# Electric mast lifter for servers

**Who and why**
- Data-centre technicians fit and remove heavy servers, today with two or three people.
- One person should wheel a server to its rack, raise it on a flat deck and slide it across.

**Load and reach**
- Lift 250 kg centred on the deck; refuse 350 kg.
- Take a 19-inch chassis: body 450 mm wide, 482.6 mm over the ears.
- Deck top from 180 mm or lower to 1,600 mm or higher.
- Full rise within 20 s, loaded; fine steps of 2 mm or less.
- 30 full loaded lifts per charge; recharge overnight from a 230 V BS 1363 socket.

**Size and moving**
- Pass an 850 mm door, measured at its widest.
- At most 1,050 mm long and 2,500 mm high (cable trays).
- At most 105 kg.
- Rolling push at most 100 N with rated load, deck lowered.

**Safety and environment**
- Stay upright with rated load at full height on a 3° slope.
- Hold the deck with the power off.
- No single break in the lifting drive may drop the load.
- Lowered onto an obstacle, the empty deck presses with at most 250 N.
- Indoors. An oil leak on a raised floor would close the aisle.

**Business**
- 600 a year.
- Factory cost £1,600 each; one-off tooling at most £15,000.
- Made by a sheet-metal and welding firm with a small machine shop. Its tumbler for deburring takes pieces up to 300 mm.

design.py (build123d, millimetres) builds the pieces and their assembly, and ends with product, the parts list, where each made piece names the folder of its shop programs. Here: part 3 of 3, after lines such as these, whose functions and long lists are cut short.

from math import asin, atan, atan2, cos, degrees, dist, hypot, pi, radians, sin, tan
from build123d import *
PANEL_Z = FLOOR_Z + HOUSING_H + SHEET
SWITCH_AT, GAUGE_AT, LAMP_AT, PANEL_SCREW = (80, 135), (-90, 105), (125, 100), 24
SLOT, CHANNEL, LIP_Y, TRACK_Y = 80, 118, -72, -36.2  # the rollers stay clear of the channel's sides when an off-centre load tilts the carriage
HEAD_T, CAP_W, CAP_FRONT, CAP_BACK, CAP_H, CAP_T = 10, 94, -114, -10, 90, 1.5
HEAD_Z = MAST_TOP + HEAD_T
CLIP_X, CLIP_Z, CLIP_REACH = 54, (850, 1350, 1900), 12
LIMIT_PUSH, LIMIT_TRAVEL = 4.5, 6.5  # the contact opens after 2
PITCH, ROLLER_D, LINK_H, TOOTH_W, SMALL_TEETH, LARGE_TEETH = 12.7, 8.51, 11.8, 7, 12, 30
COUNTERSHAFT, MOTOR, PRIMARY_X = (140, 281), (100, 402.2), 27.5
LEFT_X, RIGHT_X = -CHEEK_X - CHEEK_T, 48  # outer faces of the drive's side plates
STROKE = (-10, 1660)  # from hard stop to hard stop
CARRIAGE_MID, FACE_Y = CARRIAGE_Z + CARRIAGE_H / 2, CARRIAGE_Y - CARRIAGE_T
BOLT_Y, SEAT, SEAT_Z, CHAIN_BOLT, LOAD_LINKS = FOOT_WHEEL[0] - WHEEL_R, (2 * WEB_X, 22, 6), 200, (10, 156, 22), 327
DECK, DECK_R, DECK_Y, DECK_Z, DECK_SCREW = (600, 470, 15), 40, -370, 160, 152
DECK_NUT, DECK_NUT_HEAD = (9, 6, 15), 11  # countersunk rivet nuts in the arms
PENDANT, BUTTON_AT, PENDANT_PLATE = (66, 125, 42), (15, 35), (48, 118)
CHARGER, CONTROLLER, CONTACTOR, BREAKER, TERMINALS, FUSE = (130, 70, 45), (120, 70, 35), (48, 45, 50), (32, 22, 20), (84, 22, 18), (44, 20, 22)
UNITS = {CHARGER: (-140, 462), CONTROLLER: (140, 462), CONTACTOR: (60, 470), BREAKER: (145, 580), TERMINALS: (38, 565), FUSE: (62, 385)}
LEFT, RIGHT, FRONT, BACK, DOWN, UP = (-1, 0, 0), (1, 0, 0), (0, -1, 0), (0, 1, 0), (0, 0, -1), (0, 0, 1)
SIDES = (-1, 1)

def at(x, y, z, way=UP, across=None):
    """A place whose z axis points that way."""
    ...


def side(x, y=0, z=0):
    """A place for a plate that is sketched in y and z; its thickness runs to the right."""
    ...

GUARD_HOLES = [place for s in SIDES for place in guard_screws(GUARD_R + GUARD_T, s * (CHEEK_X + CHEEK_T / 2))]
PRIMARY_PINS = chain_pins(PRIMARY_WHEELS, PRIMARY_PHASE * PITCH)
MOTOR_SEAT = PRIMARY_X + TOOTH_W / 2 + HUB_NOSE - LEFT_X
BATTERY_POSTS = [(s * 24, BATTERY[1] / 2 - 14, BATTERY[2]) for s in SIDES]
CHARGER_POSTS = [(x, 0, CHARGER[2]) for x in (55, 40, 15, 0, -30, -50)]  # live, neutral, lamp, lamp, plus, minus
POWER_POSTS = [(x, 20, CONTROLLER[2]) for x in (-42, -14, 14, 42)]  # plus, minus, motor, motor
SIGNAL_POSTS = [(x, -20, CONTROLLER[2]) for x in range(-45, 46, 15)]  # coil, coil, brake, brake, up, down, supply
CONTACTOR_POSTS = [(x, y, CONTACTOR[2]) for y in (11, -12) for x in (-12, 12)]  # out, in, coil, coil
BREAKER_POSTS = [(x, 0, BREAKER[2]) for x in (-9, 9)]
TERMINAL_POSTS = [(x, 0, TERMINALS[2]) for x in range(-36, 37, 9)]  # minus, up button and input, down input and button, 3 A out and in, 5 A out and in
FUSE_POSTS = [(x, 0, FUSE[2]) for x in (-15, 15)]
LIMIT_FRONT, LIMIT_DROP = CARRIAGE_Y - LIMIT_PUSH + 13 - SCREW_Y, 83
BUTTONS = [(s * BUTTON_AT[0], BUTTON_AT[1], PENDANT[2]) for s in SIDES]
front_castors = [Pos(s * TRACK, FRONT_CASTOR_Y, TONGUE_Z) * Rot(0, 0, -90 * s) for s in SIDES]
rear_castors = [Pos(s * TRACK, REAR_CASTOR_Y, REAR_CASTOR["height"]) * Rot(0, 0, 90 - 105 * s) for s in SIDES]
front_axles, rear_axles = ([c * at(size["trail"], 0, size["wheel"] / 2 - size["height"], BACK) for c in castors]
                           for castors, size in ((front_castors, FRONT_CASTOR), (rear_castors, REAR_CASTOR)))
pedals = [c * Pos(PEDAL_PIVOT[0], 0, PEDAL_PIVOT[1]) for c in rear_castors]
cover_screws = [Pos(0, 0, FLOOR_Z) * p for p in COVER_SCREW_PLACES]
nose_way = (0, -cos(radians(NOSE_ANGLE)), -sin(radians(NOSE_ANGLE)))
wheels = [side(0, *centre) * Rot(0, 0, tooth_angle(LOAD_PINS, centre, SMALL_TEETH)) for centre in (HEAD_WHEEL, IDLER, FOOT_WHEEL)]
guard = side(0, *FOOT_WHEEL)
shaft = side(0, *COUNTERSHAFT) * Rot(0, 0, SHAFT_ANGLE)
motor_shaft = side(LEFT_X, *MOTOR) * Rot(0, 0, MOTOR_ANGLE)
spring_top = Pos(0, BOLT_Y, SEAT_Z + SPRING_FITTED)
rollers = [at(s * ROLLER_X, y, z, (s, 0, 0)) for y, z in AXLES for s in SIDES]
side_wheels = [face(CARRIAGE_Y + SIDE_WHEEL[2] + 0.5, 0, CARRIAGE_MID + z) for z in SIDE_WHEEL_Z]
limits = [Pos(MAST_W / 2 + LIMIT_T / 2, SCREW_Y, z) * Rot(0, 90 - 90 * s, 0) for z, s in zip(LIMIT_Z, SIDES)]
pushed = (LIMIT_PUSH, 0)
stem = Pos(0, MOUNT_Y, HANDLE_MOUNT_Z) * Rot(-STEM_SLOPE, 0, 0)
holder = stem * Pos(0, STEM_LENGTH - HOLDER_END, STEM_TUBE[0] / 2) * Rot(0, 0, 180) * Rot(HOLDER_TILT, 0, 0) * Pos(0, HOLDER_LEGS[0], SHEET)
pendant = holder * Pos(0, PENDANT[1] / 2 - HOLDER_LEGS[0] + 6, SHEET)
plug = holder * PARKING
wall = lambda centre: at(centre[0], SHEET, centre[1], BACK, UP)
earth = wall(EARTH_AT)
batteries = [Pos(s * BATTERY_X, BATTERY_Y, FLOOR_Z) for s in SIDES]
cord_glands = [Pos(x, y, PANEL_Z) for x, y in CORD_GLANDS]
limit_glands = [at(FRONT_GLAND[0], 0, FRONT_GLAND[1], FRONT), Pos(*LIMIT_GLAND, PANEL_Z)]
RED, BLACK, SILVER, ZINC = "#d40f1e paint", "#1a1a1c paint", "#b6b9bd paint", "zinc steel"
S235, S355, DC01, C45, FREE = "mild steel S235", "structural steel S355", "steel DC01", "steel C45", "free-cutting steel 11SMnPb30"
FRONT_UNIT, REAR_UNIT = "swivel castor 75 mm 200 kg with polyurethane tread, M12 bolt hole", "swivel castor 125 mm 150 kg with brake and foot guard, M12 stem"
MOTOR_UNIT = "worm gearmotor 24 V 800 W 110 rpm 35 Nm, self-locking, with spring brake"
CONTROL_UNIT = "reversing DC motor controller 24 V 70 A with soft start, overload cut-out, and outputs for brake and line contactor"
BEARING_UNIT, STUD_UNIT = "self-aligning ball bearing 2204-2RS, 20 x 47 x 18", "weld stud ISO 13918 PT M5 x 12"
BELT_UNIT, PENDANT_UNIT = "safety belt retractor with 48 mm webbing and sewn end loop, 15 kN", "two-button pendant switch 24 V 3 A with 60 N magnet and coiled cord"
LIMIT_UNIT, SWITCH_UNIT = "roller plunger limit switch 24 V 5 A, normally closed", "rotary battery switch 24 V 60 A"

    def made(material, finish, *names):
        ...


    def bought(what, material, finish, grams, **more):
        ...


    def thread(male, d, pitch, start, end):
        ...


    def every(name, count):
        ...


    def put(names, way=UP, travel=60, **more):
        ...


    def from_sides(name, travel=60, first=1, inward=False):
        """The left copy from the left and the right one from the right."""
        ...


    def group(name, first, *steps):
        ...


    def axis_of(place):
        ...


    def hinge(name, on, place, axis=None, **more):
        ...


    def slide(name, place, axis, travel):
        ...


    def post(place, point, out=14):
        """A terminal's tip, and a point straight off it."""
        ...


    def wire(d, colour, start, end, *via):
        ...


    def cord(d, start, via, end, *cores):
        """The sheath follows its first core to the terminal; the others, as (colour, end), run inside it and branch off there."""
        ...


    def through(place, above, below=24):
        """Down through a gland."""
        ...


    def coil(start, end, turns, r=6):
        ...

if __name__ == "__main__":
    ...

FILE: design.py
    # Circuit: battery plus, 60 A fuse, main switch, breaker, line contactor, controller, motor. The charger feeds in through the 5 A terminal, ahead of the main switch.
    # The 3 A terminal feeds gauge, pendant and controller; each button reaches its input through that direction's limit switch.
    # Only while an input is live does the controller close the contactor and lift the brake, so either it or the contactor can stop the motor.
    # It ramps up over 2 s, so that a tap of 0.2 s moves the deck 1 mm. Its cut-out is set on the test stand to lift 250 kg (about 37 A) and refuse 300 kg (about 42 A, 35 Nm); DOWN resets it.
    terminals = lambda size, posts: [post(wall(UNITS[size]), p) for p in posts]
    left_cell, right_cell = ([post(b, p) for p in BATTERY_POSTS] for b in batteries)
    power, signal, contactor = terminals(CONTROLLER, POWER_POSTS), terminals(CONTROLLER, SIGNAL_POSTS), terminals(CONTACTOR, CONTACTOR_POSTS)
    charger, breaker = terminals(CHARGER, CHARGER_POSTS), terminals(BREAKER, BREAKER_POSTS)
    fuse, block = terminals(FUSE, FUSE_POSTS), terminals(TERMINALS, TERMINAL_POSTS)
    switch = [post(at(*SWITCH_AT, PANEL_Z, DOWN, RIGHT), (s * 8, 0, 30), 8) for s in SIDES]
    gauge = [post(at(*GAUGE_AT, PANEL_Z, DOWN, RIGHT), (s * 8, 0, 20), 3) for s in SIDES]
    lamp = [post(at(*LAMP_AT, PANEL_Z, DOWN, RIGHT), (s * 2, 0, 12)) for s in SIDES]
    motor = [post(side(LEFT_X, *MOTOR) * at(94, y, -40, RIGHT), (0, 0, 0), 10) for y in (135, 160)]
    brake = [post(side(LEFT_X, *MOTOR) * at(90, 190, z, RIGHT), (0, 0, 0), 8) for z in (-50, -30)]
    limit_ends = [post(p * at(0, -20, 2 - LIMIT_DROP, DOWN), (0, 0, 0), 12) for p in limits]
    pendant_end = post(pendant * at(0, -PENDANT[1] / 2 - 17, PENDANT[2] / 2 + 3, FRONT), (0, 0, 0))
    plug_end = post(plug * at(30, -10, 10, RIGHT), (0, 0, 0), 8)
    cables = [
        wire(6, "red", right_cell[1], fuse[0], (150, 150, 396), (90, 76, 386)),
        wire(6, "red", fuse[1], switch[1], (84, 92, 430), (92, 124, 540)),
        wire(6, "red", switch[0], breaker[1], (100, 108, 572), (138, 66, 584)),
        wire(6, "red", breaker[0], contactor[1], (122, 74, 548), (84, 88, 500)),
        wire(6, "red", contactor[0], power[0], (112, 88, 432)),
        wire(6, "black", left_cell[0], power[1], (-140, 218, 440), (0, 222, 470), (130, 190, 462), (158, 96, 450)),
        wire(6, "red", left_cell[1], right_cell[0], (-95, 218, 405), (0, 224, 400), (95, 218, 400)),
        wire(6, "blue", power[3], motor[1], (152, 100, 520), (135, 190, 550), (60, 222, 560), (-30, 226, 560)),
        wire(6, "yellow", power[2], motor[0], (154, 100, 488), (135, 180, 522), (70, 218, 535), (-30, 226, 535)),
        *[wire(2.5, "white", signal[2 + k], brake[k], (122, 110, 480 + 15 * k), (96, 190, 572 + 6 * k), (0, 216, 576 + 6 * k), (-44, 218 - 4 * k, 582 + 6 * k)) for k in (0, 1)],
        wire(4, "red", breaker[0], block[6], (92, 58, 580)),
        wire(4, "red", switch[1], block[8], (72, 84, 590)),
        wire(2.5, "black", power[1], block[0], (140, 80, 478), (76, 72, 522)),
        *[wire(2.5, "white", signal[k], contactor[2 + k], (100, 80 + 8 * k, 436 + 18 * k), (62, 90, 456 + 20 * k)) for k in (0, 1)],
        *[wire(2.5, colour, block[k], signal[n], (84, 56 + 3 * k, 514 + 7 * k)) for colour, k, n in (("blue", 2, 4), ("yellow", 3, 5), ("red", 5, 6))],
        wire(2.5, "red", gauge[1], block[5], (-56, 88, 598), (16, 66, 582)),
        wire(2.5, "black", gauge[0], block[0], (-76, 80, 594), (14, 64, 544)),
        wire(2.5, "red", charger[4], block[7], (-116, 84, 470), (-70, 76, 530), (14, 62, 588)),
        wire(2.5, "black", charger[5], block[0], (-116, 92, 456), (-66, 82, 510), (14, 66, 526)),
        *[wire(2, "white", lamp[k], charger[2 + k], (60, 88 + 6 * k, 570), (-60, 90 + 6 * k, 550), (-124, 86 + 6 * k, 496 - 12 * k)) for k in (0, 1)],
        *cord(6, limit_ends[0], [(94, -42, 420), *through(limit_glands[0], 22, 18), (98, 34, 470), (92, 44, 540)], block[4], ("yellow", block[3])),
        *cord(6, limit_ends[1], [(95, -22, 1828), (88, 8, 1870), (64, 14, 1935), (CLIP_X - CLIP_REACH, 6, 1925),
                                 *[(CLIP_X - CLIP_REACH, 4.5, z + dz) for z in reversed(CLIP_Z) for dz in (8, -8)], *through(limit_glands[1], 22, 20), (58, 48, 584)],
              block[1], ("blue", block[2])),
        *cord(5.5, pendant_end, [(-8, 222, 975), *coil((-14, 215, 940), (10, 160, 745), 30), (40, 135, 722), (90, 80, 712), *through(cord_glands[1], 25), (76, 66, 590)],
              block[5], ("blue", block[1]), ("yellow", block[4])),
        *cord(5.5, plug_end, [(-56, 78, 1050), (-40, 85, 960), *coil((-35, 88, 925), (-10, 75, 760), 26), (-30, 66, 735), (-88, 66, 712),
                              *through(cord_glands[0], 25, 20), (-128, 76, 575)],
              charger[0], ("blue", charger[1]), ("green", post(earth, (0, 0, 4), 10))),
    ]

    LIFT_PER_DEGREE, REDUCTION = SMALL_TEETH * PITCH / 360, SMALL_TEETH / LARGE_TEETH
    motor_range = [travel / LIFT_PER_DEGREE / REDUCTION for travel in STROKE]
    castors = [(f"{end} {hand}", f"{end.title()} castor %s-{k + 1}", place, axle)
               for end, places, axles in (("front", front_castors, front_axles), ("rear", rear_castors, rear_axles))
               for k, (hand, place, axle) in enumerate(zip(("left", "right"), places, axles))]
    wheel_names = ("head wheel", "idler", "foot wheel")

    product = {
        "name": "Electric mast server lifter, 250 kg",
        "yearly": 600,
        "pieces": {
            **made(S355, RED, "Floor", "Leg", "Post", "Cross beam", "Tongue", "Castor arm"),
            **made(S235, RED, "Beam sleeve", "Post foot", "Leg nose", "Gusset", "Castor spacer", "Foot cheek", "Housing", "Top panel", "Brace", "Mount plate", "Brace lug",
                   "Tube plug", "Handle", "Stem", "Pendant holder", "Pendant plate", "Battery stop"),
            **made(S235, BLACK, "Mast angle", "Head angle", "Head plate", "Head cheek", "Motor plate", "Bearing plate"),
            **made(S355, BLACK, "Drive foot", "Carriage plate", "Carriage web", "Chain anchor", "Spring seat", "Belt stop"),
            **made(DC01, BLACK, "Cap", "Deck pan", "Chain guard"),
            **made(S355, SILVER, "Fork plate", "Fork tube", "Fork arm"),
            **made(S355, ZINC, "Belt clamp"),
            **made(C45, ZINC, "Chain bolt"),
            **made("spring steel", "blackened steel", "Chain spring"),
            **made(FREE, "blackened steel", "Bearing cap", "Roller spacer"),
            **made(C45, "blackened steel", "Small sprocket", "Large sprocket", "Chain wheel"),
            **made("alloy steel 42CrMo4", "blackened steel", "Head pin", "Idler pin", "Countershaft", "Roller axle"),
            "Foot pin": {"folder": "head_pin", "material": "alloy steel 42CrMo4", "finish": "blackened steel"},
            **made("aluminium 6061-T6", "black anodised", "Mast"),
            **made("acetal (POM)", "black plastic", "Side wheel", "Striker"),
            **made("PA6", "#1c1c1e plastic", "Deck"),
            **made("ABS V0", "#161618 plastic", "Cover"),
            **{name: {"bought": size} for name, size in {
                "Castor bolt": "ISO4017 M12x25", "Castor washer": "ISO7089 M12", "Dome nut": "DIN1587 M12",
                "Angle bolt": "ISO4017 M8x20", "Beam bolt": "ISO4017 M8x60", "Angle washer": "ISO7089 M8", "Angle nut": "ISO7040 M8",
                "Head bolt": "ISO4017 M8x25", "Head nut": "ISO7040 M8", "Retractor bolt": "ISO4017 M10x16", "Retractor washer": "ISO7089 M10", "Cap screw": "ISO7380 M6x10",
                "Pin clip": "DIN6799 12", "Guard screw": "ISO7380 M4x10", "Spring washer": "ISO7089 M10", "Chain nut": "ISO7040 M10",
                "Drive bolt": "ISO4017 M10x25", "Drive nut": "ISO7040 M10", "Flange screw": "ISO4762 M6x16", "Motor screw": "ISO4762 M8x45", "End bolt": "ISO4017 M8x16",
                "Motor washer": "ISO7089 M8", "Motor nut": "ISO7040 M8", "Roller inner": "BEARING 6202", "Roller outer": "BEARING 6202",
                "Side wheel pin": "ISO2338 12x24", "Striker screw": "ISO4762 M5x45", "Clamp washer": "ISO7089 M8", "Fork washer": "ISO7089 M10",
                "Mount washer": "ISO7089 M6", "Mount bolt": "ISO4017 M6x16", "Brace bolt": "ISO4017 M8x25",
                "Panel screw": "ISO7045 M4x12", "Panel nut": "ISO10511 M4", "Lamp nut": "ISO4035 M8x1", "Earth nut": "ISO4032 M5",
                "Limit screw": "ISO4762 M4x40", "Clip screw": "ISO7045 M4x8", "Cord gland": "GLAND M16", "Limit gland": "GLAND M12"}.items()},
            **{name: {"bought": size, "finish": ZINC} for name, size in {
                "Clamp screw": "ISO4762 M8x20", "Fork screw": "ISO4762 M10x25", "Deck screw": "ISO10642 M6x30", "Handle screw": "ISO4762 M8x20"}.items()},
            "Mast screw": {"bought": "ISO7380 M8x20", "finish": "blackened steel"},
            "Cover screw": {"bought": "ISO7380 M5x12", "finish": "blackened steel"},
            "Cover nut": bought("blind rivet nut M5 for plastics", "steel", ZINC, 2, threads=thread(False, 5, 0.8, 0, -9)),
            "Deck nut": bought("blind rivet nut M6, countersunk head", "steel", ZINC, 4, threads=thread(False, 6, 1, 0, DECK_NUT[2])),
            "Front castor race": bought(FRONT_UNIT, "steel", ZINC, 110, threads=thread(False, 12, 1.75, 0, -18)),
            "Front castor fork": bought(FRONT_UNIT, "steel", ZINC, 220),
            "Front castor hub": bought(FRONT_UNIT, "steel", ZINC, 110),
            "Front castor tyre": bought(FRONT_UNIT, "TPU", "black rubber", 70),
            "Rear castor race": bought(REAR_UNIT, "steel", ZINC, 190, threads=thread(True, 12, 1.75, 45, 20)),
            "Rear castor fork": bought(REAR_UNIT, "steel", ZINC, 520),
            "Rear castor hub": bought(REAR_UNIT, "steel", ZINC, 260),
            "Rear castor tyre": bought(REAR_UNIT, "rubber", "black rubber", 230),
            "Brake pedal": bought(REAR_UNIT, "steel", ZINC, 80),
            "Retractor": bought(BELT_UNIT, "steel", "black plastic", 600),
            "Safety belt": bought(BELT_UNIT, "fabric", "#2c2c2c fabric", 110),
            "Bush": bought("wrapped bronze bush ISO 3547 15 x 17 x 20, PTFE-lined", "phosphor bronze", "bronze", 8),
            "Shaft bearing inner": bought(BEARING_UNIT, "steel", "steel", 50),
            "Shaft bearing outer": bought(BEARING_UNIT, "steel", "steel", 90),
            "Freewheel": bought("sprag clutch freewheel CSK30 PP, 30 x 62 x 16, 138 Nm", "steel", "steel", 210),
            "Key": bought("parallel key DIN 6885 A 6 x 6 x 28", "steel", "steel", 7),
            "Freewheel key": bought("parallel key DIN 6885-3 B 8 x 5 x 16", "steel", "steel", 5),
            "Ring key": bought("parallel key DIN 6885-3 B 6 x 4 x 16", "steel", "steel", 3),
            "Circlip": bought("circlip DIN 471 30 x 1.5", "spring steel", "blackened steel", 3, flexible=True),
            "End washer": bought("repair washer 8.4 x 30 x 2", "steel", ZINC, 10),
            "Gearmotor": bought(MOTOR_UNIT, "aluminium", "dark grey paint", 5800),
            "Gearmotor shaft": bought(MOTOR_UNIT, "steel", "steel", 300, threads=thread(False, 8, 1.25, MOTOR_SEAT - 0.5, MOTOR_SEAT - 20)),
            "Primary chain": bought(f"roller chain ISO 606 08B, {len(PRIMARY_PINS)} links", "steel", "blackened steel", 360),
            "Load chain": bought(f"roller chain ISO 606 08B, {LOAD_LINKS} links with a connecting link at each end, 18 kN", "steel", "blackened steel", 2900),
            "Grip": bought("foam grip hose 25 x 31", "foam", "#202022 rubber", 25),
            "Pendant": bought(PENDANT_UNIT, "ABS", "#242426 plastic", 220),
            "Button": bought(PENDANT_UNIT, "ABS", "white plastic", 3),
            "Mains plug": bought("mains plug BS 1363 230 V with 3 A fuse and coiled cord", "PVC", "black plastic", 60),
            "Battery": bought("lithium iron phosphate battery 12 V 20 Ah, at least 42 A, for use in series", "ABS", "dark grey plastic", 2500),
            "Battery strap": bought("webbing strap 25 mm with cam buckle", "fabric", "black fabric", 40),
            "Charger": bought("battery charger 230 V to 24 V 3 A for lithium iron phosphate, class II, sealed", "ABS V0", "black plastic", 450),
            "Controller": bought(CONTROL_UNIT, "PC-ABS V0", "dark grey plastic", 350),
            "Contactor": bought("line contactor 24 V 80 A", "PA6-GF30 V0", "black plastic", 220),
            "Breaker": bought("self-resetting thermal breaker 24 V 40 A", "PA6-GF30 V0", "black plastic", 30),
            "Terminal block": bought("terminal block 9-way with 3 A and 5 A fuses", "PA6 V0", "grey plastic", 50),
            "Fuse holder": bought("covered holder with bolt-down fuse 32 V 60 A", "PA6-GF30 V0", "black plastic", 40),
            **{name: bought(STUD_UNIT, "steel", "copper", 2, threads=thread(True, 5, 0.8, 12, 1.5)) for name in ("Earth stud", "Unit stud")},
            "Unit nut": bought("serrated flange nut DIN 6923 M5", "steel", ZINC, 2, threads=thread(False, 5, 0.8, 0, 5)),
            "Earth washer": bought("serrated washer DIN 6798 A 5.3", "steel", ZINC, 1),
            "Main switch": bought(SWITCH_UNIT, "PA6-GF30 V0", "black plastic", 70),
            "Switch knob": bought(SWITCH_UNIT, "PA6-GF30 V0", "black plastic", 8),
            "Battery gauge": bought("battery gauge 24 V 0.5 W for lithium iron phosphate", "ABS", "dark grey plastic", 25),
            "Charge lamp": bought("red and green LED panel lamp 24 V 0.5 W, M8", "brass", "chrome", 6, threads=thread(True, 8, 1, 0, -14)),
            "Cord gland nut": bought("gland lock nut M16 x 1.5", "PA6", "black plastic", 2, threads=thread(False, 16, 1.5, 0, 5)),
            "Limit gland nut": bought("gland lock nut M12 x 1.5", "PA6", "black plastic", 1, threads=thread(False, 12, 1.5, 0, 5)),
            "Limit switch": bought(LIMIT_UNIT, "PA6-GF30", "black plastic", 140),
            "Limit plunger": bought(LIMIT_UNIT, "steel", "blackened steel", 15),
            "Cable clip": bought("cable P-clip 6 mm", "PA6", "black plastic", 1),
            "Label": bought("self-adhesive label 50 x 100, 'Travel only with the deck lowered. Brake both rear castors before raising a load.'", "PVC", "#f0c010 plastic", 3),
        },
        "bodies": {
            "frame": [],
            "lift": ["Carriage plate-1", "Chain anchor-1", "Striker-1", "Belt clamp-1", "Fork plate-1", "Fork tube-1", "Deck pan-1", "Deck-1",
                     "Spring seat-1", "Chain bolt-1", "Chain spring-1", "Spring washer-1", "Chain nut-1",
                     *[c for name in ("Carriage web", "Roller axle", "Side wheel pin", "Striker screw", "Clamp washer", "Clamp screw", "Belt stop", "Fork arm") for c in every(name, 2)],
                     *[c for name in ("Roller spacer", "Roller inner", "Fork washer", "Fork screw", "Deck screw", "Deck nut") for c in every(name, 4)]],
            "motor": ["Gearmotor shaft-1", "Key-2", "Small sprocket-2", "End washer-1", "End bolt-1"],
            "countershaft": ["Countershaft-1", "Key-1", "Small sprocket-1", "Freewheel key-1", "Freewheel-1", "Ring key-1", "Circlip-1", "Large sprocket-1", *every("Shaft bearing inner", 2)],
            **{name: [f"Chain wheel-{k}", f"Bush-{k}"] for k, name in enumerate(wheel_names, 1)},
            **{f"roller {k}": [f"Roller outer-{k}"] for k in (1, 2, 3, 4)},
            **{f"{name.lower()} {k}": [f"{name}-{k}"] for name in ("Side wheel", "Brake pedal", "Limit plunger", "Button") for k in (1, 2)},
            **{f"{name} swivel": [part % "fork"] for name, part, _, _ in castors},
            **{f"{name} wheel": [part % "hub", part % "tyre"] for name, part, _, _ in castors},
            "main switch": ["Switch knob-1"],
        },
        "joins": [
            # MIG welds; the studs are stud-welded
            *[[a.replace("#", k), b.replace("#", k), "weld"] for k in "12" for a, b in (
                ("Beam sleeve-#", "Cross beam-1"), ("Post-#", "Cross beam-1"), ("Leg-#", "Post-#"), ("Post foot-#", "Post-#"), ("Post foot-#", "Leg-#"),
                ("Tongue-#", "Leg-#"), ("Leg nose-#", "Leg-#"), ("Castor arm-#", "Post-#"), ("Castor arm-#", "Floor-1"),
                ("Gusset-#", "Post-#"), ("Gusset-#", "Castor arm-#"), ("Castor spacer-#", "Castor arm-#"), ("Foot cheek-#", "Cross beam-1"),
                ("Foot cheek-#", "Floor-1"), ("Chain anchor-1", "Carriage web-#"), ("Spring seat-1", "Carriage web-#"), ("Belt stop-#", "Carriage plate-1"),
                ("Head cheek-#", "Head plate-1"), ("Carriage web-#", "Carriage plate-1"), ("Fork arm-#", "Fork tube-1"), ("Brace lug-#", "Brace-1"), ("Tube plug-#", "Brace-1"))],
            *[[a, b, "weld"] for a, b in (
                ("Floor-1", "Cross beam-1"), ("Housing-1", "Floor-1"), ("Top panel-1", "Housing-1"), ("Earth stud-1", "Housing-1"),
                ("Motor plate-1", "Drive foot-1"), ("Bearing plate-1", "Drive foot-1"),
                ("Fork tube-1", "Fork plate-1"), ("Mount plate-1", "Brace-1"), ("Tube plug-3", "Handle-1"), ("Tube plug-4", "Handle-1"),
                ("Stem-1", "Handle-1"), ("Stem-1", "Mount plate-2"), ("Pendant holder-1", "Stem-1"), ("Pendant plate-1", "Pendant holder-1"))],
            *[["Housing-1", stud, "weld"] for stud in every("Unit stud", 12)], *[[stop, "Floor-1", "weld"] for stop in every("Battery stop", 4)],
            *[["Freewheel-1", other, "press"] for other in ("Countershaft-1", "Large sprocket-1")],
            ["Ring key-1", "Freewheel-1", "glue"],  # retaining compound
            ["Label-1", "Mast-1", "glue"],
            *[[f"Bush-{k}", f"Chain wheel-{k}", "press"] for k in (1, 2, 3)],
            *[[f"Roller inner-{k}", f"Roller axle-{(k + 1) // 2}", "press"] for k in (1, 2, 3, 4)],
            *[join for k in (1, 2) for join in (
                [f"Side wheel pin-{k}", "Carriage plate-1", "press"], [f"Shaft bearing inner-{k}", "Countershaft-1", "press"], [f"Grip-{k}", "Handle-1", "glue"],
                [f"Battery strap-{k}", f"Battery-{k}", "tie"], [f"Battery strap-{k}", "Floor-1", "tie"])],
            *[[nut, "Cover-1", "crimp"] for nut in every("Cover nut", 6)], *[[f"Deck nut-{k}", f"Fork arm-{(k + 1) // 2}", "crimp"] for k in (1, 2, 3, 4)],
            # Medium thread-locker, which comes undone with hand tools
            *[[screw, into, "glue"] for into, screws in (
                ("Gearmotor shaft-1", ["End bolt-1"]), ("Motor plate-1", every("Flange screw", 3)), ("Bearing plate-1", every("Flange screw", 6)[3:]),
                ("Carriage plate-1", [*every("Fork screw", 4), *every("Clamp screw", 2), *every("Striker screw", 2)]), ("Head plate-1", ["Retractor bolt-1"]),
                ("Mast-1", [*every("Mast screw", 10), *every("Mount bolt", 8), *every("Limit screw", 4)])) for screw in screws],
            *[[f"{screw}-{k}", f"{into}-{k + skip}", "glue"] for k in (1, 2) for screw, into, skip in (
                ("Castor bolt", "Front castor race", 0), ("Dome nut", "Rear castor race", 0), ("Brace bolt", "Tube plug", 0), ("Handle screw", "Tube plug", 2))],
            ["Safety belt-1", "Retractor-1", "linked"],
            ["Pendant-1", "Pendant plate-1", "magnet"], ["Mains plug-1", "Pendant holder-1", "rests"],
        ],
        "joints": [
            hinge("motor", "frame", side(LEFT_X, *MOTOR), LEFT, range=motor_range, holds_by=["Gearmotor-1", "Gearmotor shaft-1"]),
            hinge("countershaft", "frame", shaft, LEFT),
            slide("lift", Pos(0, (LIP_Y + TRACK_Y) / 2, CARRIAGE_MID), UP, STROKE),
            *[hinge(name, "frame", place, LEFT) for name, place in zip(wheel_names, wheels)],
            *[hinge(f"roller {k}", "lift", place) for k, place in enumerate(rollers, 1)],
            *[hinge(f"side wheel {k}", "lift", place) for k, place in enumerate(side_wheels, 1)],
            *[hinge(f"{name} swivel", "frame", place) for name, _, place, _ in castors],
            *[hinge(f"{name} wheel", f"{name} swivel", axle) for name, _, _, axle in castors],
            *[hinge(f"brake pedal {k}", f"rear {hand} swivel", pedals[k - 1] * at(0, 0, 0, BACK), range=[0, 9], holds_by=[f"Brake pedal-{k}", f"Rear castor fork-{k}"])
              for k, hand in ((1, "left"), (2, "right"))],
            *[slide(f"limit plunger {k}", place * Pos(0, LIMIT_FRONT, 0), BACK, [-push, LIMIT_TRAVEL - push]) for k, place, push in zip((1, 2), limits, pushed)],
            *[slide(f"button {k}", pendant * Pos(b), -axis_of(pendant), [0, 2]) for k, b in enumerate(BUTTONS, 1)],
            hinge("main switch", "frame", Pos(*SWITCH_AT, PANEL_Z), range=[0, 90], holds_by=["Switch knob-1", "Main switch-1"]),
        ],
        "stops": [{"joint": "lift", "at": STROKE[0], "between": ["Carriage web-1", "Foot cheek-1"]},
                  {"joint": "lift", "at": STROKE[1], "between": ["Carriage web-1", "Head plate-1"]}],

        "couples": [
            {"follows": "countershaft", "drive": "motor", "ratio": REDUCTION, "between": ["Large sprocket-1", "Small sprocket-2"], "belt": "Primary chain-1"},
            *[{"follows": "lift", "drive": "countershaft", "ratio": LIFT_PER_DEGREE, "between": [end, "Small sprocket-1"], "belt": "Load chain-1"} for end in ("Chain anchor-1", "Chain bolt-1")],
            *[{"follows": name, "drive": "countershaft", "between": [f"Chain wheel-{k}", "Small sprocket-1"], "belt": "Load chain-1", "crossed": name == "idler"}
              for k, name in enumerate(wheel_names, 1)],
        ],
        "followers": [{"joint": f"limit plunger {k}", "between": [f"Limit plunger-{k}", "Striker-1"], "toward": -1} for k in (1, 2)],
        "springs": [{"copy": "Chain spring-1", "from": ["lift", [0, BOLT_Y, SEAT_Z]], "to": ["lift", spring_top.position]}],
        "slings": [["Safety belt-1", "frame", "lift"]],
        "cables": cables,
        "order": [
            group("chassis", "Cross beam-1", put(every("Beam sleeve", 2), FRONT), put(every("Foot cheek", 2), DOWN), *from_sides("Post"), put(every("Leg", 2), FRONT),
                  put(every("Post foot", 2), DOWN), put(every("Tongue", 2), FRONT), put(every("Leg nose", 2), nose_way), put(every("Castor arm", 2)),
                  put(every("Gusset", 2), BACK), put(every("Castor spacer", 2), DOWN), put("Floor-1"), put(every("Battery stop", 4)), put("Housing-1"),
                  put(["Earth stud-1", *every("Unit stud", 12)], BACK, 260), put("Top panel-1")),
            {"put": ["@chassis"]},
            *[put([part % name for name in ("race", "fork", "hub", "tyre")] + ([f"Brake pedal-{part[-1]}"] if "Rear" in part else []), DOWN) for _, part, _, _ in castors],
            put(every("Castor bolt", 2)), put(every("Castor washer", 2)), put(every("Dome nut", 2)),

            put([*every("Cord gland", 2), "Limit gland-2"]), put("Limit gland-1", FRONT), put("Limit gland nut-1", BACK, 250),
            {"put": [*every("Cord gland nut", 2), "Limit gland nut-2"], "path": [[0, 0, -15], [0, 250, 0]]},

            *[group(name, f"Chain wheel-{k}", put(f"Bush-{k}", RIGHT)) for k, name in enumerate(wheel_names, 1)],
            group("freewheel", "Large sprocket-1", put("Freewheel-1", RIGHT), put("Ring key-1", RIGHT)),
            group("shaft", "Countershaft-1", put(["Key-1", "Freewheel key-1"], Plane(shaft).x_dir), put("Small sprocket-1", LEFT), put("@freewheel", RIGHT), put("Circlip-1", RIGHT)),
            group("drive", "Drive foot-1", put(["Motor plate-1", "Bearing plate-1"]), put("@idler", FRONT), put("Idler pin-1", RIGHT, 90), put("Pin clip-2"), put("@shaft", BACK, 140),
                  *[put([f"Shaft bearing inner-{k}", f"Shaft bearing outer-{k}"], way) for k, way in ((1, LEFT), (2, RIGHT))], *from_sides("Bearing cap"),
                  put(every("Flange screw", 6)[:3], LEFT), put(every("Flange screw", 6)[3:], RIGHT),
                  put(["Gearmotor-1", "Gearmotor shaft-1"], LEFT, 80), put(every("Motor screw", 4), LEFT), put(every("Motor washer", 4), RIGHT), put(every("Motor nut", 4), RIGHT),
                  put("Key-2", Plane(motor_shaft).x_dir, 20), put("Small sprocket-2", RIGHT), put("End washer-1", RIGHT), put("End bolt-1", RIGHT),
                  {"put": ["Primary chain-1"], "in_place": "threaded"}),
            put("@drive", BACK, 260), put(every("Drive bolt", 4), DOWN, 40), put(every("Drive nut", 4), UP, 18),
            put("@foot wheel", DOWN, 80), put("Foot pin-1", LEFT), put("Pin clip-3", DOWN),

            group("carriage", "Carriage plate-1", put(every("Carriage web", 2), BACK), put(["Chain anchor-1", "Spring seat-1"], BACK), put(every("Belt stop", 2), FRONT), put("Side wheel-1", DOWN, 80), put("Side wheel-2", UP, 180),
                  put("Chain spring-1", BACK), put("Chain bolt-1", DOWN, 170), *[{"put": [name], "path": [[0, 0, 22], [0, 40, 0]]} for name in ("Spring washer-1", "Chain nut-1")],
                  put(every("Side wheel pin", 2), FRONT), put(every("Roller axle", 2), RIGHT, 90), *from_sides("Roller spacer"), *from_sides("Roller spacer", first=3),
                  *[put([f"Roller inner-{k}", f"Roller outer-{k}"], axis_of(place)) for k, place in enumerate(rollers, 1)],
                  put("Striker-1", RIGHT), put(every("Striker screw", 2), RIGHT)),
            group("mast", "Mast-1", put(["Mast angle-1", "Mast angle-3", "Head angle-1"], LEFT), put(["Mast angle-2", "Mast angle-4", "Head angle-2"], RIGHT),
                  put(every("Mast screw", 10)[:5], LEFT), put(every("Mast screw", 10)[5:], RIGHT), put("@carriage", DOWN, 330)),
            put("@mast", FRONT, 100), put([*every("Angle bolt", 6), *every("Beam bolt", 2)], FRONT, 70), put(every("Angle washer", 8), BACK, 30), put(every("Angle nut", 8), BACK, 30),
            group("head", "Head plate-1", put(every("Head cheek", 2), DOWN), put("@head wheel", BACK), put("Head pin-1", LEFT), put("Pin clip-1", DOWN)),
            put("@head", UP, 120), put(every("Head bolt", 2)), put(every("Head nut", 2), DOWN, 30),
            # The chain is pinned to its bolt before the carriage goes in, threaded, and drawn to the anchor with a chain puller
            {"put": ["Load chain-1"], "in_place": "threaded"},
            put("Chain guard-1", DOWN, 140), *[put([f"Guard screw-{k}", f"Guard screw-{k + 2}"], axis_of(guard * GUARD_HOLES[k - 1]), 20) for k in (1, 2)],

            group("brace", "Brace-1", put(["Tube plug-1", "Tube plug-2"], DOWN), put("Mount plate-1", FRONT), put(every("Brace lug", 2), BACK)),
            {"put": ["@brace"], "path": [[0, 0, 40], [0, 400, 0]]}, {"put": every("Brace bolt", 2), "path": [[0, 0, -26], [0, -70, 0], [0, 0, -100]]},
            group("handle", "Handle-1", *from_sides("Tube plug", 30, 3, inward=True), put("Stem-1", -Plane(stem).y_dir), put("Mount plate-2", FRONT),
                  put("Pendant holder-1", axis_of(stem)), put("Pendant plate-1", axis_of(holder)), {"put": every("Grip", 2), "along": "Handle-1"}),
            put("@handle", BACK, 200), *[put(every(name, 4), BACK, 300) for name in ("Mount washer", "Mount bolt")],
            *[{"put": [f"{name}-{k}", f"{name}-{k + 1}"], "path": [[0, 18, 0], [300 * s, 0, 0]]} for name in ("Mount washer", "Mount bolt") for k, s in zip((5, 7), SIDES)],
            *from_sides("Handle screw", 25, inward=True), put(every("Clamp washer", 2), FRONT),
            group("fall arrest", ["Retractor-1", "Safety belt-1"], put("Belt clamp-1", RIGHT, 80)),
            put("@fall arrest", FRONT, 100), put("Retractor washer-1"), put("Retractor bolt-1"), put("Cap-1", UP, 100), put(every("Cap screw", 2)),
            put(every("Clamp screw", 2), FRONT),
            group("fork", "Fork tube-1", put(every("Fork arm", 2), FRONT), put("Fork plate-1", BACK), put(every("Deck nut", 4)),
                  put("Deck pan-1"), put("Deck-1"), put(every("Deck screw", 4))),
            put("@fork", FRONT, 500), put(every("Fork washer", 4), FRONT), put(every("Fork screw", 4), FRONT),

            *[put([f"Limit switch-{k}", f"Limit plunger-{k}"], RIGHT) for k in (1, 2)], put(every("Limit screw", 4), RIGHT),
            put(every("Cable clip", 3), BACK, 20), put(every("Clip screw", 3), BACK, 20),
            put(["Battery gauge-1", "Charge lamp-1"]), put(["Main switch-1", "Switch knob-1"]), put(every("Panel screw", 4)),
            *[{"put": names, "path": [[0, 0, -drop], [0, 250, 0]]} for names, drop in ((every("Panel nut", 4), 10), (["Lamp nut-1"], 20))],
            put(["Charger-1", "Controller-1", "Contactor-1", "Breaker-1", "Terminal block-1", "Fuse holder-1"], BACK, 260), put(every("Unit nut", 12), BACK, 260),
            put("Earth washer-1", BACK, 260), put("Earth nut-1", BACK, 260),
            {"put": ["Mains plug-1"], "path": [axis_of(plug) * 64, [0, 0, 150]]}, put(["Pendant-1", *every("Button", 2)], axis_of(pendant)),
            {"put": every("Battery", 2), "path": [[0, 0, 7], [0, 240, 0]]}, {"put": every("Battery strap", 2), "in_place": "threaded"},
            group("cover", "Cover-1", *[put(every("Cover nut", 6)[k:k + 3], axis_of(cover_screws[k]), 15) for k in (0, 3)]),
            put("@cover", BACK, 100), *[put(every("Cover screw", 6)[k:k + 3], axis_of(cover_screws[k]), 15) for k in (0, 3)],
            put("Label-1", BACK, 30),
        ],
        "show": [{"move": {"brake pedal 1": 9, "brake pedal 2": 9, "main switch": 90}, "seconds": 0.5},
                 {"move": {"button 1": 2}, "seconds": 0.2}, {"move": {"motor": 9740}, "seconds": 3, "steady": True},
                 {"move": {"button 1": 0, "button 2": 2}, "seconds": 0.5}, {"move": {"motor": 0}, "seconds": 2.5, "steady": True}, {"move": {"button 2": 0}, "seconds": 0.2}],
        "carries": [{"on": ["Deck-1"], "newtons": 2450}],
        "spec": {"size": [None, None, HEAD_Z + CAP_H], "grams": 105000, "rated_kg": 250, "volts": 24, "watts": 800, "mates": [["Mains plug-1", "BS 1363"]],
                 "work": [{"drive": "motor", "by": "motor", "out": "lift", "travel": STROKE[1] - STROKE[0], "newtons": 2450, "rated": 35000}],
                 "loads": [{"on": "Deck-1", "newtons": 2450, "way": DOWN, "at": [0, DECK_Y, DECK_Z]}]},
    }
